**Kick-off memo: automatic espresso machine for self-service**

Offices, shops and hotel buffets want good coffee with no barista. We need a counter-top automatic espresso machine that makes coffee from whole beans, powder drinks, foamed milk drinks and hot water. Guests serve themselves; staff fill and clean it.

**Volume and cost:** 4,000 a year; factory cost up to €900.

**Targets**
- Up to 400 mm wide, 630 mm deep without the mains plug, and 700 mm high. Two people carry it: at most 25 kg dry.
- About 50 drinks a day, with one emptying of the grounds.
- At least 2.5 litres of beans, 2 litres of powder, and 2 litres of water between full and the empty warning.
- Mugs up to 140 mm tall. An espresso cup of 0.4 kg when full must stand no more than 120 mm below the outlets.
- 9 to 18 g of coffee per brew, at 9 bar.
- 500 ml of hot water in one draw, for a teapot.
- Foamed milk at 55 to 70 °C, from a carton beside the machine.
- Staff take out the brewing chamber, mixing bowl, spout and tray for washing without tools.
- Guests can't get at the inside. A locked hopper withstands a 100 N tug.
- Opening the machine stops the grinder and the brewing drive, even if software fails.

**Given**
- 230 V, 16 A socket; mains lead with an IEC C19 connector.
- Our drinks software runs on a 10.1 inch touch display, so use that.
- IEC 60335-1 and 60335-2-75; food-contact rules; indoors, 10 to 35 °C.

**Means:** we assemble, machine, weld and fold sheet ourselves. Regular suppliers do moulding, thermoforming, extrusion, die casting, pressing, springs, rubber, glass, circuit boards, plating and powder coating.

---

**What the brief means in loads**

Coffee is brewed at 9 bar. I let a safety valve open at 12 bar and size everything for that. On a 50 mm piston, 1.2 N/mm² × 1,963 mm² gives 2.36 kN, which the brewer's drive must hold.

Loose ground coffee weighs about 0.35 g/cm³, so 18 g needs 51 cm³. A 50 mm bore filled 32 mm deep holds 63 cm³. A 60 mm bore would be shallower, but at 12 bar it pushes with 3.4 kN, more than the 3 kN thrust bearing of the chosen worm drive.

**Wet in front, dry behind**

A bulkhead 190 mm from the cabinet's front edge divides the machine. Grinder, brewer and mixer are in front, behind the locked door, with the bin below them. Pumps, heaters, valves and electrics are behind. A left-right division would put one hopper above the electrics.

The hoppers stand side by side, 336 mm across, so both outlets open into the wet room. One behind the other, the rear one would open over the dry room.

The tank goes behind them under a flap. That is above the electrics, so it stands in a well that drains to the tray. A slim side tank could also fit within 400 mm, but it would widen the machine.

Height settles the grinder's place. Brewer and drive take 360 mm above a bin whose rim is at 135 mm. A grinder on top adds about 166 mm and the hopper 113 mm, or 774 mm in all. So the grinder stands beside the brewer and a chute joins them.

**Keeping the brewing force out of the plastic**

A motor turns a Tr10x2 screw that drives a ram down two 10 mm rods. The force runs from piston through ram, nut, screw, motor, bridge and rods back to the steel deck that holds the chamber. The bulkhead carries only weight.

- Each rod takes 1.18 kN through an M6 screw: 59 MPa on 20.1 mm².
- The 8 mm bridge sees at most 116 MPa.
- The screw's lead angle is about 4°, so friction holds the pressure without power.

The upper piston waits 44 mm above the rim while coffee falls in. It sinks up to 24 mm into the bore to tamp. Rising 33 mm past rest, the ram picks up two pull rods, which lift the lower piston and the cake to the rim. A wiper then pushes the cake into the bin.

Chamber, ram and ejector are glass-filled PPS, for stiffness in hot water. The chamber's bore is turned after moulding, because O-rings seal there. The pistons are turned from PPSU.

**Beans and powder**

The bean funnel falls at 28° or more to a gate over 64 mm burrs. A cap leaves a slot of about 16 mm, 122 mm above the burrs' gap, to keep fingers away. The upper burr sits in an M78 x 1 adjuster, so a turn changes the gap by 1 mm.

Powder packs more readily than beans, so the canister's walls fall at 60° or more to an auger, below a level ledge at the back. Both hoppers use the same copolyester shell, and one tool makes 8,000 a year.

**Two heaters on one socket**

A 1,400 W thermoblock heats water by 70 K at 4.8 ml/s, so a teapot would take 105 s. A boiler has the water ready: 86 mm inside diameter and 132 mm inside length give about 0.7 litre with rounded ends. At 12 bar its 2 mm stainless wall carries 26 MPa of hoop stress. The flatter ends bend, at an estimated 165 MPa, so they set the thickness and need a pressure test. Both halves come from one set of drawing tools.

Steam has its own thermoblock, so brewing water needn't be that hot. Boiler (2,700 W) and thermoblock together would draw 17.8 A, so a changeover relay feeds one or the other: the boiler at rest, the thermoblock while the relay's coil has current. The total is then 2,900 W, or 12.6 A.

Steam draws in milk and air. A 1.3 mm orifice meters the milk and so sets its temperature.

**Cups of two heights**

The outlets are 166 mm above the grid. That suits a mug but splashes an espresso, so a shelf folds down from the bin's front. Its top is 104 mm below the outlets.

**Locked and switched off**

One key opens the door. Only then can the hopper lock slide forward, because the shut door blocks it. Reed switches on door, bin and both hoppers lie in series with the coil of a safety relay. It breaks both grinder leads and the brewer's motor without software.

**Processes for 4,000 a year**

The cabinet is moulded in flame-retardant PC-ABS, with the bulkhead and the bosses for the units in one piece. In 1 mm steel its walls would weigh about 6 kg against 3 kg, and bring the machine to the 25 kg limit. The mould needs draft and four side slides.

Panels, door and tray are ABS, and the bin is PP, all with even walls. Steel brackets, beam, deck and latches are laser-cut, and folded where needed. The cost aim decides this: they need no dedicated tools, only one thickness each and holes clear of bends. Grinder housing and burr carrier are die cast and machined on their seats.

Motors, pumps, solenoid and relief valves, heating element, thermoblock, burrs, display, locks, hinges and O-rings are bought.

**Order of assembly**

1. Weld boiler, grid, and chute to grinder bracket. Build brewer, grinder, mixer and spout on the bench.
2. Screw the rear units into the cabinet, then mixer, grinder, brewer, beam and spout in front. Slide in the chamber.
3. Fit tank well, hopper lock, top cover and left panel, then the hoppers.
4. Hang the door; close the right side and back.
5. Add tank, flap, lids, and tray with grid and bin.

**Check against the brief**

- Size: met, 356 × 568 × 633 mm over hinges, lock and lids.
- Mass: met, 21.9 kg summed over the pieces.
- Beans and powder: met, about 2.8 and 2.6 litres to the rim. Whether the last beans slide down the 28° corners is to be tested.
- Water: met, 2.2 litres from handle to level sensor.
- Cups: both heights met, 166 and 104 mm. The shelf's load is to be tested.
- A day's grounds: the bin holds about 4 litres; how the cakes pile up is to be tested.
- Dose: the volume is met. Clean filling is missed for large doses: they may spill, because the chute has no funnel at the chamber. The shape of one that clears ram, piston, wiper and the cake on its way out is to be worked out, and tried with 18 g.
- 9 bar: to be tested. The force path is sized for 12.
- 500 ml of hot water: to be tested for temperature at the end of the draw.
- Milk temperature: to be tested; the orifice can be redrilled. Clean milk is missed: the milk side has no valve or automatic rinse, and old milk in the hose can make guests ill. A three-way valve where the hose leaves the machine must flush hose and foamer with hot water; its seat, its hot-water feed and its plug on the board are to be worked out. Staff wash the piece out to the carton daily.
- Washing without tools: to be tested. Chamber, bowl, spout and tray come out by hand. The chamber's hose parts at a push-fit coupling with a shut-off, for 12 bar and 100 °C, and the bowl's hoses go on without clips, so that they pull off. Like the hose clips, the coupling isn't drawn, and its room under the brewer is to be tried.
- Guests kept out: missed in part. Door and hoppers lock, but bin, tray and tank flap open by hand. Pulling out the bin stops grinder and brewing drive. The tray, with the bin on it, and the flap each need a lock. What these can grip is to be worked out: the tank's rim lies 4.5 mm under the flap, too near for the 22 mm cam lock, and the tray's lock must reach the cabinet from the bin's front. The milk port is open too: its cover comes off for the hose and leaves a hole of 18 × 71 mm. It needs a cover that guests can't pull off, with a hole just for the hose.
- 100 N tug: missed at a corner, to be tested elsewhere. A hopper pulled up at one side heels on its other edge, so one hook takes 100 × 135/117 = 115 N. It loads a prong of the steel lock, 6.9 mm wide, up to 15 mm out. In 2 mm sheet that gives 375 MPa, and 304 yields at about 210, so the lock is 3 mm thick: 375 × (2/3)² = 167 MPa. The hook's stem is 3.3 mm thick and carries 115 × 6.85/29 + 115/53 = 29 MPa. At 2.3 mm it would carry 59, and copolyester yields at about 43. A pull at a rear corner levers harder still: the hopper heels on its front edge, and if play leaves one hook to bear alone, it takes 100 × 249/126 = 198 N. That gives 287 MPa in the prong and about 50 in the stem, both past yield. Prongs and hooks must become stronger before release.
- Stopping when opened: provided by the relay; to be tested, as are the standards. Food contact needs the suppliers' declarations, and the heat behind the bulkhead is to be measured in a room at 35 °C.
- 16 A: met, 12.6 A. A 16 A fuse can carry the 17.8 A of both heaters for a long time, so it is no backstop. The changeover relay lets only one heater have current, even if software fails.
- Display and mains inlet: met, with the 10.1 inch touch display and a C20 inlet, which takes the C19 connector.
- €900: not costed; parts, tools and assembly must be priced before release. Shared hopper and boiler tools, untooled sheet parts and catalogue units serve it.

Some other weak spots stay open. Funnel, canister, cap, keepers and tank handle are glued. The cabinet needs one large, costly mould, and some moulds have steep shut-offs. The brewer hangs softly on the bulkhead, at an estimated 6 Hz, so transport needs a test. So do the 150 W grinder on hard beans and the adjuster's greased aluminium thread.

The model below doesn't have the milk valve, the locks on tray and flap, the closed milk port, the stronger hopper hooks and prongs, or the funnel. I hold back its release for them.

design.py (build123d, millimetres) builds the pieces and their assembly, and ends with product, the parts list, where each made piece names the folder of its shop programs. Part 1 of 4:

FILE: design.py
"""Automatic bean-to-cup espresso machine with a powder mixer, a milk foamer and a hot-water nozzle."""
from math import acos, asin, atan2, cos, degrees, hypot, pi, radians, sin, sqrt, tan

from build123d import *


# Housing
W, D, H, FOOT = 350, 394, 520, 10
WALL, THIN, DRAFT, DEEP = 3, 2.5, 1, 0.55  # DEEP: the draft of deep walls
CAB_X, CAB_D, CAB_TOP = 162, 387, 506
BULK, BULK_T, STAND = 190, 4, 10  # bulkhead and the bosses on it
FRONT, REAR = BULK - STAND, BULK + BULK_T + STAND
PANEL_SCREWS = [(50, 190), (50, 460), (340, 60), (345, 335)]
COVER_SCREWS = [(s * 151, y) for s in (-1, 1) for y in (10, 172)]
FLAP_SCREWS, FLAP_BOSS = [(s * 147, 380) for s in (-1, 1)], 511.5  # under the flap
BACK_SCREWS = [(s * 165, z) for s in (-1, 1) for z in (40, 480)]
PANEL_STOP = (BULK + 2.2, BULK + 6.2, 256, 264)
FEET = [(s * 140, y) for s in (-1, 1) for y in (45, 360)]
PASSAGES = {"hose": (36, 165), "mixer": (142, 405), "wire": (-22, 362), "drain": (25, 58), "overflow": (25, 88)}
ROOF_WIRE, DAM_Y = (-25, 183), 230
VENTS = [(x, 373) for x in range(-125, -60, 20)]  # cool the grinder
PORT, PORT_W, PORT_H = (69.5, 316), 21, 74
FLAP_X, FLAP_Y = 153, 278
WELL_X, WELL_Y, WELL_FLOOR, TANK_OUTLET, WELL_DRAIN = 140, (283, 375), 365, (-100, 329), (-55, 329)
TANK_TOP, TANK_FLOOR, HANDLE_D, HANDLE = H - 7, WELL_FLOOR + THIN + 3, 8, (sum(WELL_Y) / 2, H - 17)
VALVE_H, SEAT_R, SEAT_T, STEM_L, FOOT_R, FOOT_T, VALVE_LIFT = 15, 2.3, 3, 14, 3.9, 1.5, 2.5  # the tank's outlet valve
TANK_SPRING_D, TANK_SPRING_WIRE, TANK_SPRING_L = 7.6, 0.5, STEM_L - SEAT_T - FOOT_T - VALVE_LIFT
LEVEL_Z = TANK_FLOOR + THIN + 14  # the tank reports empty while it still holds a large drink
FAN, FAN_PITCH, BLOWER, BLOWER_PITCH, INLET, SWITCH = (80, 280), 71.5, (-10, 290), 42, (-110, 55), (-110, 110)
# Door
GAP, DOOR_Z = 1, 255
DOOR_BOW = [(-47.5, DOOR_Z), (-53.5, 370), (-37, H)]
HINGE, HINGE_Z, HINGE_H, LEAF_SCREW = (175.5, -0.5), (282, 411), 38, 10
LEAF_X, LEAF_Y, LEAF_PAD, DOOR_BACK = 150, 16, 167, -5
DOOR_SCREWS = [(-130, 280), (-130, 495)]
HINGE_SCREWS = [z + s * LEAF_SCREW for z in HINGE_Z for s in (-1, 1)]
DOOR_LOCK, LOCK_L, DOOR_WIRE = (24, 390), 22, (108, 388)
DOOR_REED, BIN_REED, MAGNET_Y = (-156, 300), (120, 240), -7  # each magnet lies on the long axis of its reed switch
ARCH_X, ARCH_Z = 41, 320  # the door's opening behind the shroud
# Screen
KNEE, TILT, FOLD = (0, -170.5, 391.5), 13, 35.5
SCREEN_W, SCREEN_H, SCREEN_T, CHIN, BEZEL_T = 271, 175, 26, 52, 4
VIEW_W, VIEW_H, VIEW_MID, GLASS_T, RIM, STRIP = 217, 138, 85, 1.5, 2, 2.5
TRIM, TRIM_TOP, TRIM_END = (9, 19.5), 160, 44
MOUNT_N, MOUNT_SCREWS = 100, [(s * 50, v) for s in (-1, 1) for v in (68, 114)]
BEZEL_SCREWS = [(s * 123, v) for s in (-1, 1) for v in (20, 155)]
SCREEN = Pos(KNEE) * Rot(90 - TILT, 0, 0)
# Spout and hot-water nozzle
SHROUD_X, SHROUD_Y, SHROUD_R, SHROUD_TOP, LIP = 44, -117, 12, 400, 7
SHROUD_SCREWS = [(0, 358), (0, 385)]
BADGE_W, BADGE_H, BADGE_Z = 63, 19, 283.5
HOLDER_Z, SPOUT_Z, SPOUT_X, SPOUT_Y, JET_Y = 237, 214, 37, (-111, -68), -91
HOLDER_SCREWS, SPOUT_MID, SPOUT_CATCH = [(s * 25, -46) for s in (-1, 1)], sum(SPOUT_Y) / 2, 247
BEAM_X, BEAM_SCREWS, FOAMER_H, INLETS = 159.2, [(8, 247), (20, 247)], 50, [(-10, -76), (10, -76)]
NOZZLE, PIPE_D, SLEEVE_D = (108, -94), 18, 22
TIP_Z, PIPE_Z, SLEEVE_Z, NOZZLE_SCREWS = 260, (272.5, 378), (355, 419), (371, 405)
# Bin, shelf and tray
BIN_FACE = [(-27, 47), (-43.5, 231), (-47.5, 253.5)]
WING = [(99, -46), (80, -54), (71, -65), (48, -69)]
RECESS_X, RECESS_Y, COLUMN_X, COLUMN_Y = 47.5, -31, 44, -41
BIN_X, BIN_D, BIN_TOP = 156.5, 165, 135
BIN_FEET, TRAY_CATCH = (32, 132), (-20, 38)
BIN_SCREWS = [(s * 110, z) for s in (-1, 1) for z in (75, 120)]
PIVOT, SHELF_X, SHELF_H, SHELF_T, PETALS = (0, -36.5, 102.5), 42, 90.5, 9, 20
KNUCKLE, KNUCKLE_BEVEL, PIN_D, PIN_L, PIN_GRIP = SHELF_T / 2, 1.5, 2, 10, 6  # the pins lie in the middle of the shelf's foot
HEEL_X, HEEL_L = (32, 39), 12.5  # stop the lowered shelf
CATCH_Z = SHELF_H - 2  # magnets keep the shelf folded up
TRAY_Y, TRAY_H, TRAY_R, FLOAT_Y, FLOAT_H, FLOAT_UP = -166, 45, 25, -80, 20, 7
WIRE_D, WIRE_PITCH, WIRE_ROWS, RING_R, BAR_X = 2.5, 7.7, range(-9, 8), 14, 110
BAR_W, BAR_H, GRID_X, GRID_Y, GRID_R = 4, 3, 168.7, (-161, -18), (20, 10)  # the frame under the wires
LEDGE = TRAY_H - WIRE_D - BAR_H
# Hoppers
HOP_X, HOP_Y, HOP_W, HOP_D, HOP_H, HOP_R, LID_H, LID_LOCK = 95, 142, 146, 260, 107, 19, 6, -103
KNEE_H, KNEE_IN, OPENING, KERB = 11, 9, (47.5, -112, 32), 2
HOOK_X, HOOK_W, HOOK_Z, SLIDE_Z, SLIDE_T, SLIDE_RUN, HOP_MAGNET = (53, 58, 61.5), 16, -6.8, H - 6.5, 3, 14, 50
FUNNEL_TOP, THROAT_R, NECK_Z, NECK_R, NECK_L, GATE_STUB, LEVER_TURN, CAP_R, CAP_H = 80, 46, -84, 33, 37, 2 * THIN + 0.65, 225, 23, 54
CANISTER_TOP, SIDE_SLOPE, BACK_SLOPE, LINER_FEET = 97, 62, 60, (-80, 14)
TONGUE_X, TONGUE_Z = 10, (-8, -5.5)  # hooks the lid into the back wall
TROUGH, AUGER_Z, AUGER_PITCH, TEETH, GEAR_Y = (-108, -14), -64, 22.5, 24, 17
PINION = tuple(Vector(0, -TEETH - 0.2).rotate(Axis.Z, -360 / TEETH))[:2]  # one tooth aside, so that it does not lift the hopper
POWDER_WINDOW, OUTLET_SCREW = (-7.5, 7.5, TROUGH[1] + 13, GEAR_Y - 3.5, 3), 21.5
# Grinder
GRINDER, MILL_T = (-HOP_X, 105, 350), 3
GUARD_D, GUARD_Y, GUARD_Z = 16, (31, BULK + 1 - GRINDER[1]), -100
GRINDER_SCREWS = [(s * 50, z) for s in (-1, 1) for z in (16, 36)]
BURR_D, BURR_BORE, BURR_H, BURR_Z, BURR_GAP, BURR_SCREW = 64, 36, 9, 11, 0.3, 24.5
GROOVES, GROOVE_OFF, GROOVE = 24, 8, ((12, 3.4), (34, 9.7))
MILL_BORE, MILL_THREAD, MILL_H, SET_Z, MOTOR_SCREW, CARRIER_BORE = 76, 78, 42, 26, 16, (8.05, 3.05)
CHUTE_X, CHUTE_D, CHUTE_LEAN, CHUTE_L = 37, 22, 33, 85.5  # its whole bore points under the waiting piston, and the wiper passes below it
# Brewer
BREWER, ARM_TURN, GUIDE_R, PULL_R, NUT_SCREW = (16, 105, 245), 55, 46, 60, 15.5
BORE, FILL, PISTON_H, PORT_R, RAM_H, RAM_BUSH, PLATE_T, BRIDGE_T = 50, 32, 16, 16, 119, 25, 5, 8
REST, SINK, LIFT = 44, 24, 33  # the top piston waits above the rim, sinks below it onto 8 to 20 g, and lifts from rest to eject
DECK_Z, BRIDGE_Z, YOKE_Z, DRIVE_SCREW, LEAD_L = -4, REST + PISTON_H + LIFT + RAM_H + 6.4, -94, 18, 123
DECK_SCREWS, CHAMBER_EAR, CHAMBER_R, FLANGE_R = [(x, z) for x in (-50, 46) for z in (-32, -50)], (-6, -39), BORE / 2 + 4, BORE / 2 + 8
WIPER, WIPER_L, WIPER_T, WIPER_Z, WIPER_H, WIPER_SCREW, WIPER_REST = (-5, 48), 75, 3.6, 0.8, 8, 10, 234  # sweeps the cake out between the guide rods
STOP_PIN = tuple(Vector(WIPER) + Vector(35, -WIPER_T / 2 - 1.5).rotate(Axis.Z, WIPER_REST))[:2]
PULL_L, PULL_THREAD, PULL_HEAD = 285, 19, (7, 2)
SPRING_D, SPRING_WIRE, SPRING_L = 8.5, 1.1, 80
# Mixer
MIXER, MIXER_SCREW, BOWL_Y, BOWL_H, BOWL_R, TRAP_PLAY = (HOP_X, FRONT, 347), 27, -32, 55, 30, 0.4
BOWL_INLET, DUCT, DUCT_D = (BOWL_Y - 23, BOWL_H - 9), (23, BOWL_H + 8), 13  # the water enters at a tangent
DUCT_PORT = (MIXER[0] + DUCT[0], MIXER[2] + DUCT[1])
# Boiler, board and the units behind the bulkhead: place and screws
BOILER_D, SHELL_H, SHELL_T, SHELL_R, BOILER_Y, BOILER_PORT, EARTH = 90, 68, 2, 25, 52, 13, (28, 76)
BOARD_W, BOARD_H = 140, 96
PLUGS = {"Supply": (-56, 38), "Brewer": (-39, 38), "Wiper": (-25, 38), "Mixer": (-11, 38), "Powder": (2, 38), "Brew valve": (15, 38), "Mixer valve": (28, 38), "Water valve": (41, 38), "Steam valve": (54, 38),
         "Display": (-56, -40), "Fan": (-40, -40), "Door": (-29, -40), "Flowmeter": (-18, -40), "Encoder": (-5, -40), "Boiler NTC": (9, -40), "Steam NTC": (20, -40), "Relays": (38, -40),
         "Tank level": (41, -6), "Wiper encoder": (53, -6)}  # first pin of each
SERIES = dict.fromkeys(PLUGS, "XH") | {"Supply": "VH", "Brewer": "XA", "Wiper": "XA"} | dict.fromkeys(("Door", "Flowmeter", "Encoder", "Boiler NTC", "Steam NTC", "Tank level", "Wiper encoder"), "PH")
PLUG_PITCH = {"VH": 3.96, "XA": 2.5, "XH": 2.5, "PH": 2}  # JST; supply, motor bridges, 24 V loads and sensors each have their own series, so that their leads can't be swapped
UNITS = {"Boiler": ((100, 125), [(-28, 76), (28, -76)]), "Thermoblock": ((105, 285), [(-45, 0), (45, 0)]),
         "Brew pump": ((-45, 50), [(-42, -21), (42, 21)]), "Steam pump": ((-45, 120), [(-42, -21), (42, 21)]),
         "Flowmeter": ((-115, 180), [(-27, 0), (27, 0)]), "Brew valve": ((0, 190), [(-22, 0), (22, 0)]), "Relief valve": ((-55, 183), [(0, -20), (0, 20)]),
         "Steam relief": ((135, 360), [(0, -20), (0, 20)]), "Bypass valve": ((-133, 88), [(0, -20), (0, 20)]), "Valve bank": ((0, 255), [(-42, 0), (42, 0)]), "Power supply": ((-103, 290), [(0, -70), (0, 70)]),
         "Relay module": ((0, 320), [(-48, 0), (48, 0)]), "Safety relay": ((32, 440), [(0, -28), (0, 28)]), "Heater relay": ((57, 376), [(0, -19), (0, 19)]), "Powder motor": ((HOP_X + PINION[0], H + AUGER_Z + PINION[1]), [(0, -26), (0, 26)]),
         "Board": ((-75, 428), [(s * 65, t * 43) for s in (-1, 1) for t in (-1, 1)] + [(0, -14), (0, 30), (65, 0)])}
PILOT, CLEAR = {3.9: 3.1, 2.9: 2.3}, {3.9: 4.5, 2.9: 3.4}  # tapping screws
ADD, CUT, KEEP = Mode.ADD, Mode.SUBTRACT, Mode.INTERSECT


def rect(u0, u1, v0, v1, r=0):
    with BuildSketch() as s, Locations(((u0 + u1) / 2, (v0 + v1) / 2)):
        RectangleRounded(abs(u1 - u0), abs(v1 - v0), r) if r else Rectangle(abs(u1 - u0), abs(v1 - v0))
    return s.sketch


def discs(d, *places):
    with BuildSketch() as s, Locations(*places or [(0, 0)]):
        Circle(d / 2)
    return s.sketch


def outline(*corners):
    """A polygon; a corner's third figure rounds it."""
    with BuildSketch() as s:
        Polygon(*[c[:2] for c in corners], align=None)
        for u, v, r in (c for c in corners if len(c) > 2):
            fillet(s.vertices().sort_by_distance((u, v, 0))[0], r)
    return s.sketch


def pad(axis, start, end, sketch, draft=0, mode=ADD):
    """Extrudes a sketch along X, Y or Z, narrowing toward the end. The sketch lies on the two other axes."""
    plane, way = {"X": (Plane.YZ, 1), "Y": (Plane.XZ, -1), "Z": (Plane.XY, 1)}[axis]
    solids = [extrude(f if f.normal_at().Z > 0 else -f, abs(end - start), taper=draft, mode=Mode.PRIVATE) for f in sketch.faces()]
    add([plane.offset(way * start) * (s if way * (end - start) > 0 else s.mirror(Plane.XY)) for s in solids], mode=mode)


def turned(*profile, place=Pos(), mode=ADD):
    """Revolves (radius, height) corners about the z axis of a place."""
    add(place * revolve(Plane.XZ * outline(*profile), Axis.Z, mode=Mode.PRIVATE), mode=mode)


def bosses(axis, root, tip, places, screw=3.9, floor=None):
    """Screw bosses, cored from the tip down to the floor."""
    pad(axis, root, tip, discs(2 * screw + 0.2 + abs(tip - root) * 0.02, *places), DEEP)
    pad(axis, tip, root if floor is None else floor, discs(PILOT[screw], *places), DEEP, CUT)


def magnet_post(root, place):
    pad("Y", root, MAGNET_Y, discs(12.5, place), DEEP)
    pad("Y", MAGNET_Y, root + 1, discs(8, place), DEEP, CUT)


def countersinks(z, size, depth, *places, down=1):
    """For ISO 10642 screws, from the face at z."""
    for x, y in places:
        head, hole = 1.13 * size, size / 2 + 0.2
        turned((0, 0), (head, 0), (hole, down * (hole - head)), (hole, -down * depth), (0, -down * depth), place=Pos(x, y, z), mode=CUT)


def flatted(d, flat):
    with BuildSketch() as s:
        Circle(d / 2)
        add(rect(flat, d, -d, d), mode=CUT)
    return s.sketch


def pair(u, v=0):
    return [(-u, v), (u, v)]


def shifted(places, u, v):
    return [(a + u, b + v) for a, b in places]


def rise(length, draft=DEEP):
    return length * tan(radians(draft))


def facing(point, way):
    return Location(Plane(point, z_dir=way))


def bent(t, r, u, v, leg, back):
    """Section of a sheet that lies from back to u with its underside at v, and turns up (or down) to leg."""
    s, up, near = 1 if u > back else -1, 1 if leg > v else -1, v + t * (leg < v)
    cu, cv = u - s * (r + t), near + up * (r + t)
    corner = (discs(2 * (r + t), (cu, cv)) - discs(2 * r, (cu, cv))) & rect(cu, u + s, near - up, cv)
    return corner + rect(back, cu, v, v + t) + rect(u - s * t, u, cv, leg)


# Housing
def cabinet_wall(y):
    return THIN + rise(min(y, CAB_D - y))


def cabinet_rooms(front=BULK, rear=BULK + BULK_T):
    with BuildPart() as p:
        for start, end in ((0, front), (CAB_D, rear)):
            pad("Y", start, end, rect(THIN - CAB_X, CAB_X - THIN, FOOT + THIN, CAB_TOP - THIN, 3), DEEP)
    return p.part


def hopper_opening(grow=0):
    """Only the hoppers' outlets pass through cover and roof, and in front of the bulkhead."""
    x, front, back = OPENING
    return rect(-x - grow, x + grow, front - grow, back + grow, 6 + grow)


def roof_windows():
    with BuildPart() as p:
        for x in (-HOP_X, HOP_X):
            pad("Z", CAB_TOP, CAB_TOP - 6, Pos(x, HOP_Y) * hopper_opening(), DRAFT)
        pad("Z", CAB_TOP, CAB_TOP - 5, rect(-WELL_X - 0.5, WELL_X + 0.5, WELL_Y[0] - 0.5, WELL_Y[1] + 0.5, 12), DRAFT)
    return p.part


def make_cabinet():
    guard = (GRINDER[0], GRINDER[2] + GUARD_Z)
    with BuildPart() as p:
        pad("Y", 0, CAB_D, rect(-CAB_X, CAB_X, FOOT, CAB_TOP))
        add(cabinet_rooms(), mode=CUT)
        add(roof_windows(), mode=CUT)
        bosses("Y", BULK, FRONT, shifted(DECK_SCREWS, *BREWER[::2]) + shifted(GRINDER_SCREWS, *GRINDER[::2]) + shifted(pair(MIXER_SCREW), *MIXER[::2]), floor=BULK + 2)
        for screw, names in ((3.9, list(UNITS)[:-1]), (2.9, ["Board"])):
            bosses("Y", BULK + BULK_T, REAR, [h for n in names for h in shifted(UNITS[n][1], *UNITS[n][0])], screw, BULK + 2)
        for d, places in ((38, [MIXER[::2]]), (12, [UNITS["Powder motor"][0]]), (24, PASSAGES.values()), (8, VENTS), (GUARD_D - 4, [guard])):
            pad("Y", BULK, BULK + BULK_T, discs(d, *places), mode=CUT)
        pad("Y", BULK, BULK - 6, discs(GUARD_D + 5, guard), DRAFT)  # socket for the grinder's cable guard
        pad("Y", BULK - 6, BULK + 1, discs(GUARD_D + 0.4, guard), DEEP, CUT)
        pad("Y", BULK + BULK_T, REAR + 4, discs(DUCT_D + 4.5, DUCT_PORT), DEEP)  # takes the steam trap in front and its hose behind
        pad("Y", BULK, REAR + 4, discs(DUCT_D + 0.5, DUCT_PORT), DEEP, CUT)
        pad("Y", BULK, BULK + 2.2, discs(12.1, TRAY_CATCH), mode=CUT)
        for s in (-1, 1):
            pad("Y", BULK, BIN_D - 35, rect(s * (BIN_X - 10), s * (CAB_X - 1), BIN_TOP + 0.1, BIN_TOP + 3.3), DEEP)  # holds the back of the bin down
            for x, y in ((HOP_X - HOOK_X[0], 6), (HOP_X + HOOK_X[0], 30)):  # rails for the hopper lock
                pad("Z", CAB_TOP, SLIDE_Z, rect(s * x - 1, s * x + 1, y, HOP_Y - HOOK_W), DRAFT)
        pad("Z", CAB_TOP, H - WALL - 0.3, rect(7 - CAB_X, CAB_X - 7, DAM_Y - 1, DAM_Y + 1), DRAFT)  # keeps spills from the back of the roof
        pad("Z", CAB_TOP, CAB_TOP - 6, discs(7, ROOF_WIRE), DRAFT, CUT)
        pad("Y", 0, 1.2, rect(-26, 26, CAB_TOP - 5, CAB_TOP + 1), mode=CUT)  # clears the hopper lock's finger tab
        bosses("Z", CAB_TOP, FLAP_BOSS, FLAP_SCREWS, floor=CAB_TOP - 5)
        bosses("X", CAB_X, LEAF_PAD, [(LEAF_Y, z) for z in HINGE_SCREWS], floor=CAB_X - 5)
        for s in (-1, 1):
            bosses("X", s * CAB_X, s * (CAB_X + 9), BEAM_SCREWS, floor=s * (CAB_X - 5))
            pad("X", s * CAB_X, s * (CAB_X - 5), discs(CLEAR[3.9], *PANEL_SCREWS), mode=CUT)
        for x, z in BACK_SCREWS:
            pad("X", x / abs(x) * CAB_X, x / abs(x) * (CAB_X + 7), rect(CAB_D - 13, CAB_D + 1, z - 3.6, z + 3.6), DEEP)
        split(bisect_by=Plane.XZ.offset(-CAB_D))
        pad("Y", CAB_D, CAB_D - 11.5, discs(PILOT[3.9], *BACK_SCREWS), DEEP, CUT)
        pad("X", CAB_X, CAB_X + 9, rect(*PANEL_STOP), DEEP)  # locates the right panel
        pad("Z", CAB_TOP, CAB_TOP - 5, discs(CLEAR[3.9], *COVER_SCREWS), mode=CUT)
        pad("X", CAB_X, CAB_X - 5, port_shape(0), DRAFT, CUT)
        pad("X", -CAB_X, 5 - CAB_X, discs(30, DOOR_LOCK), mode=CUT)
    return p.part


def port_shape(inset):
    w, h = PORT_W / 2 - inset, PORT_H / 2 - inset
    return rect(PORT[0] - w, PORT[0] + w, PORT[1] - h, PORT[1] + h, w - 0.1)


def side_panel(s):
    with BuildPart() as p:
        face, skin, rim = s * W / 2, s * (W / 2 - WALL), s * (CAB_X + 0.2)
        pad("X", skin, face, rect(0, D, FOOT, H - WALL - 0.3))
        for rib in (rect(0.3, 2.2, FOOT + 0.3, H - 4), rect(0.3, CAB_D - 2, FOOT + 0.3, FOOT + 2.2), rect(BULK, BULK + 1.9, FOOT + 1, CAB_TOP), rect(CAB_D - 20, CAB_D - 18.1, FOOT + 1, CAB_TOP)):
            pad("X", skin, rim, rib, DEEP)
        bosses("X", skin, s * CAB_X, PANEL_SCREWS, floor=skin + s * 1.2)
    return p.part


def make_right_panel():
    with BuildPart() as p:
        add(side_panel(1))
        for z in HINGE_Z:
            pad("X", CAB_X, W / 2, rect(-1, 4, z - HINGE_H / 2 - 0.8, z + HINGE_H / 2 + 0.8), DRAFT, CUT)
        pad("X", W / 2, W / 2 - WALL, port_shape(1.5), mode=CUT)
    return p.part


def make_left_panel():
    with BuildPart() as p:
        add(side_panel(-1))
        pad("X", -W / 2, WALL - W / 2, discs(16.3, DOOR_LOCK), mode=CUT)
    return p.part


def make_port_cover():
    with BuildPart() as p:
        pad("X", W / 2, W / 2 + 1.2, port_shape(0))
        pad("X", W / 2, W / 2 - WALL - 0.2, port_shape(1.55))
        pad("X", W / 2 - WALL - 0.2, W / 2 - WALL - 1.4, port_shape(1))  # snaps behind the panel
        pad("X", W / 2 - WALL - 1.4, W / 2, port_shape(2.8), DRAFT, CUT)
    return p.part

def make_top_cover():
    with BuildPart() as p:
        pad("Z", H - WALL, H, rect(-W / 2, W / 2, 0, D))
        chamfer(p.edges().group_by(Axis.Z)[-1], 0.8)
        pad("Z", H - WALL, H - 5, rect(-FLAP_X - WALL, FLAP_X + WALL, FLAP_Y - WALL, D))
        pad("Z", H - 5, CAB_TOP + WALL, rect(-WELL_X + 1, WELL_X - 1, WELL_Y[0] + 1, WELL_Y[1] - 1, 11), DRAFT)  # holds the tank well down
        pad("Z", H, H - THIN, rect(-FLAP_X, FLAP_X, FLAP_Y, D + 5, 3), mode=CUT)
        pad("Z", H - THIN, CAB_TOP, rect(4 - WELL_X, WELL_X - 4, WELL_Y[0] + 4, WELL_Y[1] - 4, 8), DRAFT, CUT)
        pad("Z", H - THIN, H - 5, discs(24, (0, D)), mode=CUT)  # finger notch
        for x in (-HOP_X, HOP_X):
            for start, end in ((H, H + 4), (H - WALL, CAB_TOP)):  # the kerb locates the hopper and keeps spills out
                pad("Z", start, end, Pos(x, HOP_Y) * hopper_opening(KERB), DRAFT)
                pad("Z", end, H - WALL, Pos(x, HOP_Y) * hopper_opening(), DEEP, CUT)
            for s in (-1, 1):
                pad("Z", H, H - WALL, rect(x + s * (HOOK_X[0] - 0.5), x + s * (HOOK_X[2] + 0.6), HOP_Y - HOOK_W / 2 - 0.6, HOP_Y + HOOK_W / 2 + 0.6), mode=CUT)
        pad("Z", H - 5, FLAP_BOSS, discs(12.4, *FLAP_SCREWS), DRAFT)
        pad("Z", H - THIN, FLAP_BOSS + THIN, discs(8.2, *FLAP_SCREWS), DRAFT, CUT)
        pad("Z", FLAP_BOSS, FLAP_BOSS + THIN, discs(CLEAR[3.9], *FLAP_SCREWS), mode=CUT)
        bosses("Z", H - WALL, CAB_TOP, COVER_SCREWS)
    return p.part


def make_hopper_lock():  # four prongs slide over the hoppers' hooks; the shut door keeps them there
    near, far, tip, heel = OPENING[0] + KERB + 0.8, HOOK_X[1] - 0.8, HOP_Y - HOOK_W / 2 + SLIDE_RUN - 1, HOP_Y - HOOK_W / 2 - 2
    front = HOP_Y + OPENING[1] - KERB - 1
    half = [(160, 3.5, 2), (160, heel, 2), (HOP_X + far, heel), (HOP_X + far, tip, 2), (HOP_X + near, tip, 2), (HOP_X + near, front, 8),
            (HOP_X - near, front, 8), (HOP_X - near, tip, 2), (HOP_X - far, tip, 2), (HOP_X - far, heel), (30, heel, 2), (30, front, 8)]
    with BuildPart() as p:
        pad("Z", SLIDE_Z, SLIDE_Z + SLIDE_T, outline(*half, *[(-x, *rest) for x, *rest in half[::-1]]))
        pad("X", -25, 25, bent(SLIDE_T, SLIDE_T, DOOR_BACK + 2.3, SLIDE_Z, SLIDE_Z - 22, 10))  # finger tab
        for x, y in COVER_SCREWS[::2]:  # the cover's bosses guide and stop it
            pad("Z", SLIDE_Z, SLIDE_Z + SLIDE_T, rect(x - 4.4, x + 4.4, y - 4.15, y + SLIDE_RUN + 4.15, 4.3), mode=CUT)
    return p.part


def make_tank_flap():
    with BuildPart() as p:
        pad("Z", H - THIN, H, rect(0.4 - FLAP_X, FLAP_X - 0.4, FLAP_Y + 0.4, D, 2.6))
        pad("Z", H - THIN, H - 5.5, rect(4.5 - WELL_X, WELL_X - 4.5, WELL_Y[0] + 4.5, WELL_Y[1] - 4.5, 8))
        pad("Z", H - THIN, H - 5.5, rect(6 - WELL_X, WELL_X - 6, WELL_Y[0] + 6, WELL_Y[1] - 6, 6.5), mode=CUT)
    return p.part


def diagonal(pitch):
    return [(-pitch / 2, -pitch / 2), (pitch / 2, pitch / 2)]


def fan_screws():
    return shifted(diagonal(FAN_PITCH), *FAN) + shifted(diagonal(BLOWER_PITCH), *BLOWER)


def make_back_panel():
    with BuildPart() as p:
        pad("Y", CAB_D, CAB_D + WALL, rect(WALL + 0.5 - W / 2, W / 2 - WALL - 0.5, FOOT, H - 5.3))
        with BuildSketch() as holes:
            add(discs(CLEAR[3.9], *BACK_SCREWS, *fan_screws()))
            add(rect(INLET[0] - 16.2, INLET[0] + 16.2, INLET[1] - 12.4, INLET[1] + 12.4, 1))  # IEC 60320 C20 snap-in inlet
            add(rect(SWITCH[0] - 15.1, SWITCH[0] + 15.1, SWITCH[1] - 11.1, SWITCH[1] + 11.1))  # for a rocker switch 30 x 22
            for centre, columns, rows in ((FAN, 2, 8), (BLOWER, 1, 4), ((0, 80), 2, 10)):
                with Locations(centre), GridLocations(34, 7.5, columns, rows):
                    SlotOverall(30, 4)
        pad("Y", CAB_D, CAB_D + WALL, holes.sketch, mode=CUT)
    return p.part


def make_tank_well():
    with BuildPart() as p:
        top = CAB_TOP + WALL
        pad("Z", CAB_TOP, top, rect(-WELL_X - 6, WELL_X + 6, WELL_Y[0] - 6, WELL_Y[1] + 6, 14))
        pad("Z", CAB_TOP, WELL_FLOOR, rect(-WELL_X, WELL_X, *WELL_Y, 12), DEEP)
        pad("Z", top, WELL_FLOOR + THIN, rect(THIN - WELL_X, WELL_X - THIN, WELL_Y[0] + THIN, WELL_Y[1] - THIN, 9.5), DEEP, CUT)
        socket = Pos(*TANK_OUTLET, WELL_FLOOR)
        turned((0, 0), (11.8, 0), (11.4, -15), (4, -15), (3.7, -30), (0, -30), place=socket)
        floor, post = THIN - VALVE_H, THIN - STEM_L + VALVE_LIFT  # the hollow post lifts the tank's pin
        turned((0, THIN), (9.3, THIN), (9.1, floor), (FOOT_R + 0.1, floor), (FOOT_R, post), (2.4, post), (2, -30), (0, -30), place=socket, mode=CUT)
        drain = Pos(*WELL_DRAIN, WELL_FLOOR)  # what runs over the tank's rim goes to the drip tray
        turned((0, 0), (5.8, 0), (5.5, -30), (0, -30), place=drain)
        turned((0, THIN), (4, THIN), (3.65, -30), (0, -30), place=drain, mode=CUT)
        for x in (20 - WELL_X, 0, WELL_X - 20):  # the tank stands on ribs
            pad("Z", WELL_FLOOR + THIN, TANK_FLOOR, rect(x - 0.9, x + 0.9, WELL_Y[0] + 12, WELL_Y[1] - 12))
    return p.part


def tank_moulding():
    with BuildPart() as p:
        outlet = WELL_FLOOR + THIN - 12
        for inset, z, mode in ((5, TANK_FLOOR, ADD), (7.5, TANK_FLOOR + THIN, CUT)):
            pad("Z", TANK_TOP, z, rect(inset - WELL_X, WELL_X - inset, WELL_Y[0] + inset, WELL_Y[1] - inset, 14 - inset), DEEP, mode)
        pad("Z", TANK_FLOOR, outlet, discs(17.6, TANK_OUTLET), DRAFT)
        pad("Z", TANK_FLOOR + THIN, outlet, discs(13.2, TANK_OUTLET), DEEP, CUT)
    return p.part


def make_tank():
    with BuildPart() as p:
        add(tank_moulding())
        pad("X", -WELL_X, WELL_X, discs(HANDLE_D + 0.1, HANDLE), mode=CUT)
    return p.part


VALVE_LIP = [(8.6, -VALVE_H), (9.5, -13.6), (9.5, -13), (8.8, -12)]


def make_tank_valve():  # its lip seals in the well, and its top is the pin's seat
    with BuildPart() as p:
        turned(*VALVE_LIP, (6.8, -12), (6.8, 0), (SEAT_R, 0), (SEAT_R, -SEAT_T), (4.9, -SEAT_T), (5, -VALVE_H))
    return p.part


def make_tank_pin():  # water runs between its ribs; its head is pushed through the soft seat
    pilot = TANK_SPRING_D / 2 - TANK_SPRING_WIRE - 0.15
    rib = [(FOOT_R, 0), (FOOT_R, FOOT_T), (pilot, FOOT_T), (pilot, FOOT_T + 1), (SEAT_R - 0.3, FOOT_T + 2), (SEAT_R - 0.3, STEM_L)]
    with BuildPart() as p:
        for axis in "XY":
            pad(axis, -0.5, 0.5, outline(*rib, *[(-r, z) for r, z in rib[::-1]]))
        turned((0, STEM_L), (3.2, STEM_L), (3.2, STEM_L + 0.8), (1.5, STEM_L + 2.5), (0, STEM_L + 2.5))
    return p.part


def make_tank_spring():  # shuts the valve when the tank is lifted
    with BuildPart() as p:
        pad("Z", 0, TANK_SPRING_L, discs(TANK_SPRING_D) - discs(TANK_SPRING_D - 2 * TANK_SPRING_WIRE))
    return p.part


HANDLE_L = 2 * WELL_X - 10.5


def make_tank_handle():
    with BuildPart() as p:
        pad("X", -HANDLE_L / 2, HANDLE_L / 2, discs(HANDLE_D) - discs(HANDLE_D - 2))
    return p.part


# Door
def door_bow(inset=0):
    """All that lies behind the door's bowed face."""
    arc = Edge.make_three_point_arc(*DOOR_BOW)
    with BuildPart() as p:
        pad("X", -W, W, discs(2 * (arc.radius - inset), tuple(arc.arc_center)[:2]))
        pad("Y", -100, 100, rect(-W, W, DOOR_Z - 100, H + 100), mode=KEEP)
    return p.part


def door_body(inset=0):
    with BuildPart() as plinth:  # carries the screen
        pad("Y", -30, -70, rect(inset - 73, 73 - inset, 411 + inset, 500 - inset, 10 - inset), DRAFT)
        split(bisect_by=Plane(SCREEN).offset(-MOUNT_N - inset), keep=Keep.BOTTOM)
    with BuildPart() as p:
        pad("Y", -GAP, -60, rect(inset - W / 2, W / 2 - inset, DOOR_Z + inset, H - inset), DEEP)
        add(door_bow(inset), mode=KEEP)
        fillet(p.faces().filter_by(GeomType.CYLINDER)[0].edges(), 1.2)
        add(plinth.part)
    return p.part


def door_notches():
    with BuildPart() as p:
        pad("Y", -GAP, -60, rect(-ARCH_X - 0.6, ARCH_X + 0.6, DOOR_Z - 10, ARCH_Z, 6), DEEP)
        for z in HINGE_Z:
            pad("Y", -GAP, DOOR_BACK, rect(W / 2 - 5, W / 2 + 1, z - HINGE_H / 2 - 0.6, z + HINGE_H / 2 + 0.6), DRAFT)
    return p.part


def make_door():
    with BuildPart() as p:
        add(door_body())
        add(door_body(WALL), mode=CUT)
        with BuildPart(mode=Mode.PRIVATE) as posts:
            places = DOOR_SCREWS + [(LEAF_X, z) for z in HINGE_SCREWS]
            bosses("Y", -54, DOOR_BACK, places)
            for z in HINGE_SCREWS:
                pad("Y", -54, DOOR_BACK - 1, rect(LEAF_X + 3, W / 2 - 2, z - 0.95, z + 0.95), DEEP)
            pad("Y", DOOR_BACK, DOOR_BACK - 14, discs(CLEAR[3.9], *places), DEEP, CUT)
            bosses("Y", -54, -41, SHROUD_SCREWS)
            magnet_post(-54, DOOR_REED)
            pad("Y", -54, -48, discs(8, *[(NOZZLE[0], z) for z in NOZZLE_SCREWS]), DRAFT)
            add(door_bow(1), mode=KEEP)
        add(posts.part)
        mount = [SCREEN * Pos(*h, -MOUNT_N - WALL / 2) for h in MOUNT_SCREWS]
        for d, places in ((5.4, [tuple(m.position)[::2] for m in mount]), (PILOT[3.9], SHROUD_SCREWS), (CLEAR[2.9], [(NOZZLE[0], z) for z in NOZZLE_SCREWS]), (20, [(0, 457)]), (9, [DOOR_WIRE])):
            pad("Y", -30, -70, discs(d + 0.3, *places), DEEP, CUT)
        add(door_notches(), mode=CUT)
    return p.part


def make_door_back():
    with BuildPart() as p:
        with BuildSketch():
            add(rect(4 - W / 2, W / 2 - 4, DOOR_Z + 4, H - 4, 3))
            add(rect(-ARCH_X, ARCH_X, DOOR_Z - 10, ARCH_Z, 6), mode=CUT)
            add(rect(LOCK_L - W / 2 - 5, LOCK_L - W / 2 + 8, DOOR_LOCK[1] - 32, DOOR_LOCK[1] + 5.5, 2), mode=CUT)
            add(discs(CLEAR[3.9], *DOOR_SCREWS, *[(LEAF_X, z) for z in HINGE_SCREWS]), mode=CUT)
            add([discs(24, DOOR_WIRE), discs(20, DOOR_REED)], mode=CUT)
        extrude(amount=1)
    return p.part


def latch(*arm):
    with BuildPart() as p:
        pad("Z", 0, 2, outline(*arm))
        pad("Z", 0, 2, rect(-3.1, 3.1, -3.1, 3.1), mode=CUT)  # the cam lock's 6 mm square
    return p.part


def make_door_latch():
    return latch((8, -8, 6), (8, 8, 6), (-8, 8, 3), (-12, 5, 3), (-29.3, 5, 0.5), (-30, 11, 1.5), (-36, 11, 2), (-36, -5, 4), (-12, -5, 3), (-8, -8, 3))


def make_lid_latch():
    return latch((7, 7, 5), (-7, 7, 5), (-7, -20, 5), (7, -20, 5))


# Screen: x across, y up the glass, z out of it, from the fold of the chin
def screen_body(inset, front, back):
    """The folded slab between two depths behind the face."""
    mitre = Plane.XZ.rotated((FOLD / 2, 0, 0))
    with BuildPart() as upper:
        pad("Z", 0, -SCREEN_T, rect(inset - SCREEN_W / 2, SCREEN_W / 2 - inset, -60, SCREEN_H - inset, 15 - inset), DEEP)
        pad("Z", -front, -back, rect(-W, W, -W, W), mode=KEEP)
        split(bisect_by=mitre, keep=Keep.BOTTOM)
    with BuildPart() as chin:
        pad("Z", 0, -SCREEN_T, rect(inset - SCREEN_W / 2, SCREEN_W / 2 - inset, inset - CHIN, 60, 18 - inset), DEEP)
        pad("Z", -front, -back, rect(-W, W, -W, W), mode=KEEP)
        split(bisect_by=Plane.XZ.rotated((-FOLD / 2, 0, 0)))
    return upper.part + Rot(FOLD, 0, 0) * chin.part


def folded(n0, n1, top, end):
    """A band down the screen's side, from depth n0 to n1."""
    a, c, s = tan(radians(FOLD / 2)), cos(radians(FOLD)), sin(radians(FOLD))
    line = [[(top, -n), (n * a, -n), (n * s - end * c, -n * c - end * s)] for n in (n0, n1)]
    return outline(*line[0], *line[1][::-1])


def make_bezel():
    with BuildPart() as p:
        add(screen_body(0, 0, BEZEL_T))
        x = SCREEN_W / 2 - RIM
        pad("Z", 0, -GLASS_T, outline((-x, 1), (x, 1), (x, SCREEN_H - RIM, 13), (-x, SCREEN_H - RIM, 13)), mode=CUT)
        pad("Z", 0, -BEZEL_T, rect(-VIEW_W / 2, VIEW_W / 2, VIEW_MID - VIEW_H / 2, VIEW_MID + VIEW_H / 2), mode=CUT)
        pad("Z", 0, -BEZEL_T, rect(-100, 100, 1.5, 3.3), mode=CUT)  # lets the light through
        bosses("Z", -BEZEL_T, WALL - SCREEN_T, BEZEL_SCREWS, 2.9)
    return p.part


def trim_seat(s):
    with BuildPart() as p:
        pad("X", s * (SCREEN_W / 2 - 1.3), s * W, folded(TRIM[0] - 0.1, TRIM[1] + 0.1, TRIM_TOP + 0.1, TRIM_END - 10))
        pad("X", s * (SCREEN_W / 2 - 4), s * W, rect(14, TRIM_TOP - 6, -TRIM[0] - 3, 3 - TRIM[1], 2))
    return p.part


def make_screen_back():
    with BuildPart() as p:
        add(screen_body(0, BEZEL_T, SCREEN_T))
        pad("Z", -SCREEN_T, -MOUNT_N, rect(-70, 70, 52, 130, 8), DRAFT)  # the mount
        add(screen_body(WALL, 0, SCREEN_T - WALL), mode=CUT)
        pad("Z", WALL - SCREEN_T, WALL - MOUNT_N, rect(-67, 67, 55, 127, 5), DRAFT, CUT)
        bosses("Z", WALL - MOUNT_N, 11 - MOUNT_N, MOUNT_SCREWS, floor=-MOUNT_N)
        pad("Z", WALL - SCREEN_T, -SCREEN_T, discs(CLEAR[2.9], *BEZEL_SCREWS), mode=CUT)
        pad("Z", WALL - MOUNT_N, -MOUNT_N, discs(20, (0, 91)), mode=CUT)
        for s in (-1, 1):
            add(trim_seat(s), mode=CUT)
        pad("Y", SCREEN_H, SCREEN_H - 1.2, rect(-39, -31, -22, -17, 2.4), mode=CUT)
    return p.part


def make_light_trim():
    with BuildPart() as p:
        pad("Z", 0, 1, folded(*TRIM, TRIM_TOP, TRIM_END - 10.1))
    return p.part


def make_light_strip():
    with BuildPart() as p:
        Box(SCREEN_W - 2 * RIM - 0.6, STRIP, GLASS_T, align=(Align.CENTER, Align.MIN, Align.MIN))
    return p.part


# Spout and hot-water nozzle
def shroud_plan(inset=0):
    x, y = SHROUD_X - inset, SHROUD_Y + inset
    return outline((-x, y, SHROUD_R - inset), (x, y, SHROUD_R - inset), (x + 2.5, -30), (-x - 2.5, -30))


def lip_plan(inset=0):
    half = SHROUD_X - SHROUD_R
    r = (half**2 + LIP**2) / (2 * LIP)
    with BuildSketch() as s:
        add(discs(2 * (r - inset), (0, SHROUD_Y - LIP + r)))
        add(rect(inset - half, half - inset, SHROUD_Y - LIP - 1, SHROUD_Y + 1 + 3 * inset), mode=KEEP)
    return s.sketch


def shroud_body(inset=0):
    with BuildPart() as p:
        pad("Z", DOOR_Z - 30, SHROUD_TOP, shroud_plan(inset))
        pad("Y", -30, SHROUD_Y - 1, rect(-W, W, 0, SHROUD_TOP - inset), DEEP, KEEP)
    return p.part


def make_shroud():
    with BuildPart() as p:
        add(shroud_body())
        add(shroud_body(THIN), mode=CUT)
        with BuildPart(mode=Mode.PRIVATE) as lip:
            pad("Z", DOOR_Z - 5, DOOR_Z + 7, lip_plan())
            pad("Y", SHROUD_Y + 1, SHROUD_Y - LIP, rect(-W, W, DOOR_Z - 20, DOOR_Z + 6), 18, KEEP)
        add(lip.part)
        pad("Y", -40, SHROUD_Y - LIP - 1, rect(-W, W, DOOR_Z - 1, SHROUD_TOP + 5), DEEP, KEEP)
        pad("Y", SHROUD_Y + 1, -45, discs(15.5, *SHROUD_SCREWS), DRAFT)  # screw wells
        pad("Y", SHROUD_Y, -56.5, discs(11, *SHROUD_SCREWS), DRAFT, CUT)
        pad("Y", -57, -45, discs(CLEAR[3.9], *SHROUD_SCREWS), DRAFT, CUT)
        pad("Y", SHROUD_Y, SHROUD_Y + 0.5, rect(-BADGE_W / 2 - 0.2, BADGE_W / 2 + 0.2, BADGE_Z - BADGE_H / 2 - 0.2, BADGE_Z + BADGE_H / 2 + 0.2, 2), mode=CUT)
        add(door_bow(), mode=CUT)
    return p.part


def make_badge():
    with BuildPart() as p:
        pad("Z", 0, 1, rect(-BADGE_W / 2, BADGE_W / 2, -BADGE_H / 2, BADGE_H / 2, 2))
    return p.part


def make_cross_beam():
    with BuildPart() as p:
        z = HOLDER_Z - 2
        for s in (-1, 1):
            pad("Y", 1, 27, bent(2, 2, s * BEAM_X, z, z + 19, 0))
            pad("X", s * BEAM_X, s * (BEAM_X - 2), discs(CLEAR[3.9], *BEAM_SCREWS), mode=CUT)
        pad("X", -140, 140, bent(2, 2, 34, z, z + 14, 20))
        pad("Z", z, HOLDER_Z, rect(-36, 36, -58, 10, 5))
        pad("Z", z, HOLDER_Z, discs(CLEAR[3.9], *HOLDER_SCREWS), mode=CUT)
    return p.part


def spout_plan(inset=0):
    return rect(inset - SPOUT_X, SPOUT_X - inset, SPOUT_Y[0] + inset, SPOUT_Y[1] - inset, SHROUD_R - inset)


def make_spout_holder():
    with BuildPart() as p:
        top = DOOR_Z - 1.5
        for inset, mode in ((0, ADD), (THIN, CUT)):
            pad("Z", top, HOLDER_Z + inset, rect(inset - SHROUD_X, SHROUD_X - inset, SHROUD_Y + inset, -32 - inset, SHROUD_R - inset), DRAFT, mode)
            if mode == ADD:
                extrude(Pos(0, 0, top) * lip_plan(), hypot(top - HOLDER_Z, LIP + 0.5), (0, LIP + 0.5, HOLDER_Z - top))
        extrude(Pos(0, 0, top) * lip_plan(THIN), hypot(top - HOLDER_Z, LIP + 0.5) * 0.8, (0, LIP + 0.5, HOLDER_Z - top), mode=CUT)
        floor = HOLDER_Z + THIN
        bosses("Z", floor, floor + 9, HOLDER_SCREWS, floor=HOLDER_Z)
        pad("Z", floor, floor + 13, discs(6.5, INLETS[0]) + discs(9.5, INLETS[1]), DRAFT)  # coffee and drink hoses
        pad("Z", floor, floor + 5, discs(15, (0, JET_Y)), DRAFT)
        for d, places in ((3.8, INLETS[:1]), (6.8, INLETS[1:]), (10.3, [(0, JET_Y)])):
            pad("Z", top, HOLDER_Z, discs(d, *places), DEEP, CUT)
        pad("Z", HOLDER_Z, HOLDER_Z - 3, spout_plan(2.2) - spout_plan(3.7))  # lip inside the spout
        for s in (-1, 1):  # catches for the spout
            pad("Z", floor, SPOUT_CATCH, rect(s * (SPOUT_X + 0.1), s * (SPOUT_X + 2.1), SPOUT_MID - 6, SPOUT_MID + 6), DEEP)
            pad("Z", floor, HOLDER_Z, rect(s * (SPOUT_X - 2.2), s * (SPOUT_X + 0.1), SPOUT_MID - 5.4, SPOUT_MID + 5.4), mode=CUT)
    return p.part


def make_spout():  # pulls off by its ribs for washing: the barbs are ramped both ways
    with BuildPart() as p:
        pad("Z", HOLDER_Z, SPOUT_Z, spout_plan(), DRAFT)
        pad("Z", HOLDER_Z, SPOUT_Z + 3, spout_plan(2), DRAFT, CUT)
        loft([Pos(0, 0, SPOUT_Z + 3) * spout_plan(2.5), Pos(0, 0, SPOUT_Z + 1.5) * rect(-13, 13, JET_Y - 3, JET_Y + 3, 2.5)], mode=CUT)  # the floor falls to the outlets
        pad("Z", SPOUT_Z, SPOUT_Z - 3, discs(9, *pair(10, JET_Y)), 5)
        pad("Z", SPOUT_Z - 3, SPOUT_Z + 2, discs(5, *pair(10, JET_Y)), DRAFT, CUT)
        x, z = SPOUT_X, SPOUT_CATCH
        hook = [(x - 1.5, HOLDER_Z), (x, HOLDER_Z), (x, z - 0.17), (x + 0.7, z + 0.53), (x + 0.7, z + 1), (x - 0.4, z + 4), (x - 1.3, z + 4)]
        for s in (-1, 1):
            with BuildSketch(mode=Mode.PRIVATE) as ribs, Locations((SPOUT_MID, SPOUT_Z + 11)), GridLocations(1, 2.6, 1, 7):
                Rectangle(18, 1.3)
            pad("X", s * (SPOUT_X - 0.6), s * (SPOUT_X + 0.6), ribs.sketch)
            pad("Y", SPOUT_MID - 5, SPOUT_MID + 5, outline(*[(s * u, v) for u, v in hook]))
    return p.part


VENTURI, MILK_Z, AIR_D, GLAND = [(2.4, 0), (1.7, 24), (1.7, 26), (1.85, 27), (2.07, FOAMER_H)], 32, 0.5, 8.1  # GLAND: countersink for an O-ring 4 x 1.5

MILK_D, MILK_X = 1.3, 4  # this orifice meters the milk, and so sets how hot it leaves


def foamer_moulding():
    with BuildPart() as p:
        turned((0, 0), (4.85, 0), (4.85, 2.5), (3.8, 2.5), (3.8, 4.6), (4.85, 4.6), (4.85, 7.5), (6, 7.5), (6, FOAMER_H), (0, FOAMER_H))  # groove for an O-ring 7.5 x 1.5
        pad("X", 0, 16, discs(5.5, (0, MILK_Z)), DRAFT)
        pad("X", 16, MILK_X, discs(2.6, (0, MILK_Z)), DEEP, CUT)
        turned((0, 0), *VENTURI, (0, FOAMER_H), mode=CUT)
    return p.part


def nipple_seat(depth, place):
    turned((0, 0), (GLAND / 2, 0), (2.5, 2.5 - GLAND / 2), (2.5, -depth), (0, -depth), place=place, mode=CUT)  # M5

def make_foamer():
    with BuildPart() as p:
        add(foamer_moulding())
        nipple_seat(13.5, Pos(0, 0, FOAMER_H))
        pad("Z", FOAMER_H, FOAMER_H - 15, discs(4.2), mode=CUT)
        pad("X", -7, 0, discs(AIR_D, (0, MILK_Z)), mode=CUT)
        pad("X", MILK_X, 0, discs(MILK_D, (0, MILK_Z)), mode=CUT)
    return p.part


BARB = [(2, 16), (2.7, 12.5), (2.7, 12), (2.4, 11.4), (2.4, 4), (4.5, 4), (4.5, 0)]  # for 4 x 8 braided hose and an ear clip
SPIGOT = [(3, 0), (3, -4.5), (2.5, -5)]
NIPPLE = [(2, 0), (2, -2), (2.5, -2), (2.5, -11.5), (2, -12)]  # M5, with its relief
JET, JET_D = NIPPLE + [(1.4, -12.6), (1.4, -20), (1.1, -21.5)], 1.6


def spigot(nose, *bore):
    with BuildPart() as p:
        turned((1.25, BARB[0][1]), *BARB, *nose, *bore or [(1.25, nose[-1][1])])
    return p.part


def make_spigot():
    return spigot(SPIGOT)


def make_piston_nipple():
    return spigot(NIPPLE)


def make_steam_nozzle():
    return spigot(JET, (JET_D / 2, JET[-1][1]), (JET_D / 2, -10.3), (1.25, -10))


SLEEVE_BORE = [(PIPE_D / 2 + 0.3, SLEEVE_Z[0]), (PIPE_D / 2 + 0.03, PIPE_Z[1]), (7.9, PIPE_Z[1]), (8.3, SLEEVE_Z[1])]


def make_nozzle_bracket():
    with BuildPart() as p:
        (z0, z1), r = SLEEVE_Z, SLEEVE_D / 2
        pad("Y", 0, 45, rect(0.7 - r, r - 0.7, z0 + 4, z1 - 0.3, 8), DEEP)
        pad("Y", 45, 0, rect(3.2 - r, r - 3.2, z0 + 6.5, z1 - 2.8, 5.5), DEEP, CUT)
        bosses("Y", r - 1, 45, [(0, z) for z in NOZZLE_SCREWS], 2.9, 20)
        turned((0, z0), (r - 1.2, z0), (r, z0 + 3), (r, z1), (0, z1))
        turned((0, z0), *SLEEVE_BORE, (0, z1), mode=CUT)
        pad("Y", r + 2, 0, discs(9, (0, DOOR_WIRE[1])), DRAFT, CUT)
        add(Pos(0, -NOZZLE[1], 0) * door_bow(), mode=CUT)
    return p.part


def make_nozzle_cap():
    with BuildPart() as p:
        turned((0, 4), (SLEEVE_D / 2 - 0.1, 4, 2), (SLEEVE_D / 2, 0), (8.25, 0), (8.2, -5), (6.6, -5), (6.5, 1.5), (0, 1.5))
    return p.part


def make_nozzle_pipe():
    with BuildPart() as p:
        pad("Z", *PIPE_Z, discs(PIPE_D))
        pad("Z", *PIPE_Z, discs(PIPE_D - 2), mode=CUT)
    return p.part


def make_nozzle_tip():
    with BuildPart() as p:
        z, r = PIPE_Z[0] - TIP_Z, PIPE_D / 2
        turned((2.6, 0), (r - 0.6, 0, 1), (r, z), (r - 0.7, z), (r - 0.75, z + 8), (r - 1.2, z + 10), (3.85, z + 10), (3.65, 5), (2.5, 5))  # plugs the pipe and takes the hose
    return p.part


# Grounds bin, cup shelf and drip tray
def bin_face(z):
    (y0, z0), (y1, z1) = BIN_FACE[:2]
    return y0 + (y1 - y0) * (z - z0) / (z1 - z0)


def bin_wall(z):
    return rise(BIN_TOP - z)


def bin_front_body(inset=0):
    low, top = BIN_FACE[0][1], BIN_FACE[2][1]
    with BuildPart() as wings:
        half = [(x - inset * (x > 60), y + inset) for x, y in WING]
        pad("Z", 200, 270, outline(*half, *[(-x, y) for x, y in half[::-1]], (-half[0][0], -35), (half[0][0], -35)))
        pad("Y", -35, -75, rect(-W, W, BIN_FACE[1][1] + inset, 280), DRAFT, KEEP)
    with BuildPart() as p:
        pad("X", -W, W, outline((0, low), *[(y + inset, z) for y, z in BIN_FACE], (0, top)))
        add(wings.part)
        pad("Y", -75, RECESS_Y + inset, rect(-RECESS_X - inset - 0.4, RECESS_X + inset + 0.4, PIVOT[2] - KNUCKLE - 1 - inset, 280), DEEP, CUT)
        pad("Y", -20, COLUMN_Y + inset, rect(inset - COLUMN_X, COLUMN_X - inset, 30, PIVOT[2] - KNUCKLE - 0.2 - inset), DEEP)
        pad("Y", -GAP, -75, rect(inset - W / 2, W / 2 - inset, low + inset, top - inset), DEEP, KEEP)
    return p.part


def bin_notches():
    """For the spout, and for the heels of the shelf."""
    with BuildPart() as p:
        pad("Y", -GAP, RECESS_Y - 1, rect(-SHROUD_X - 2, SHROUD_X + 2, SPOUT_Z - 6, 280, 4), DEEP)
        for s in (-1, 1):
            pad("Y", RECESS_Y + THIN + 0.5, PIVOT[1], rect(s * (HEEL_X[0] - 0.6), s * (HEEL_X[1] + 0.6), PIVOT[2] - HEEL_L - 2, PIVOT[2] + KNUCKLE + 0.03), DEEP)
    return p.part


def make_bin_front():
    with BuildPart() as p:
        add(bin_front_body())
        add([bin_front_body(THIN), bin_notches()], mode=CUT)
        magnet_post(-43.8, BIN_REED)
        for x, z in BIN_SCREWS:
            bosses("Y", bin_face(z) + 1.5, bin_wall(z) - 0.04, [(x, z)], floor=bin_face(z) + 3)
        for s in (-1, 1):
            pad("Y", RECESS_Y + 1, COLUMN_Y - 1.5, rect(s * (SHELF_X + 0.3), s * (SHELF_X + 4.3), PIVOT[2] - 6, PIVOT[2] + KNUCKLE, 1), DEEP)
        pad("X", -SHELF_X - 5, SHELF_X + 5, discs(PIN_D + 0.3, PIVOT[1:]), mode=CUT)
        pad("Y", RECESS_Y, PIVOT[1] + KNUCKLE, rect(-15, 15, PIVOT[2] + CATCH_Z - 1, PIVOT[2] + CATCH_Z + 1))  # the shelf leans here
    return p.part


def bin_moulding():
    with BuildPart() as p:
        for inset, mode in ((0, ADD), (THIN, CUT)):
            pad("Z", BIN_TOP, TRAY_H + inset, rect(inset - BIN_X, BIN_X - inset, inset, BIN_D - inset, 10 - inset), DEEP, mode)
        for y in BIN_FEET:  # stand in notches of the tray
            pad("Z", TRAY_H, TRAY_H - 4, rect(-125, 125, y - 1, y + 1), DRAFT)
    return p.part


def make_bin():
    with BuildPart() as p:
        add(bin_moulding())
        pad("Y", 0, 5, discs(CLEAR[3.9], *BIN_SCREWS), mode=CUT)
    return p.part

def make_cup_shelf():
    mid, rib = 45.5, 1.8
    with BuildSketch() as web:
        with PolarLocations(10.5, 8):
            Rectangle(12, rib)
        with PolarLocations(20.5, PETALS):
            Rectangle(8, rib)
        with PolarLocations(45, PETALS, 180 / PETALS):
            Rectangle(30, rib)
        for r, mode in ((31.5, ADD), (28.5, CUT)):
            star = outline(*[tuple(Vector(r - 6 * (k % 2 == 0), 0).rotate(Axis.Z, k * 180 / PETALS))[:2] for k in range(2 * PETALS)])
            zigzag = star if mode == ADD else zigzag - star
        add([zigzag, discs(36) - discs(32), discs(13) - discs(9)])
    with BuildPart() as p:
        front, back, foot = -KNUCKLE, KNUCKLE, 0.1 - KNUCKLE
        window = rect(4 - SHELF_X, SHELF_X - 4, KNUCKLE, SHELF_H - 4, 9)
        pad("Y", back, front, outline((-SHELF_X, foot), (SHELF_X, foot), (SHELF_X, SHELF_H, 13), (-SHELF_X, SHELF_H, 13)), DEEP)
        fillet(p.edges().filter_by(Axis.X).group_by(Axis.Y)[0].sort_by(Axis.Z)[0], KNUCKLE - 0.2)
        chamfer(p.edges().filter_by(Axis.X).group_by(Axis.Y)[-1].sort_by(Axis.Z)[0], KNUCKLE_BEVEL)  # swings clear of the bin's front
        for s in (-1, 1):  # finger tabs
            pad("Y", front, front + 3, rect(s * (SHELF_X - 1), s * (SHELF_X + 2.5), 48.5, 66.5, 1))
        pad("Y", front, front + 2, window, mode=CUT)
        pad("Y", front + 2, back, window - Pos(0, mid) * web.sketch, DRAFT, CUT)
        hollow = SHELF_X - PIN_GRIP - 3  # the foot is cored out between its knuckles
        pad("Y", back, front + THIN, rect(-hollow, hollow, -1.5, KNUCKLE - 2, 1), DRAFT, CUT)
        pad("Y", back, front + 2, discs(3, *pair(SHELF_X - 3.5, KNUCKLE + 1.2)), DRAFT, CUT)
        pad("Y", back, back - 3, rect(-6.1, 6.1, CATCH_Z - 1.1, CATCH_Z + 1.1), mode=CUT)
        for s in (-1, 1):
            pad("X", s * SHELF_X, s * (SHELF_X - PIN_GRIP), discs(PIN_D - 0.04), mode=CUT)
            pad("Y", back, back - 3.5, rect(s * HEEL_X[0], s * HEEL_X[1], -HEEL_L, -2), DRAFT)
    return p.part
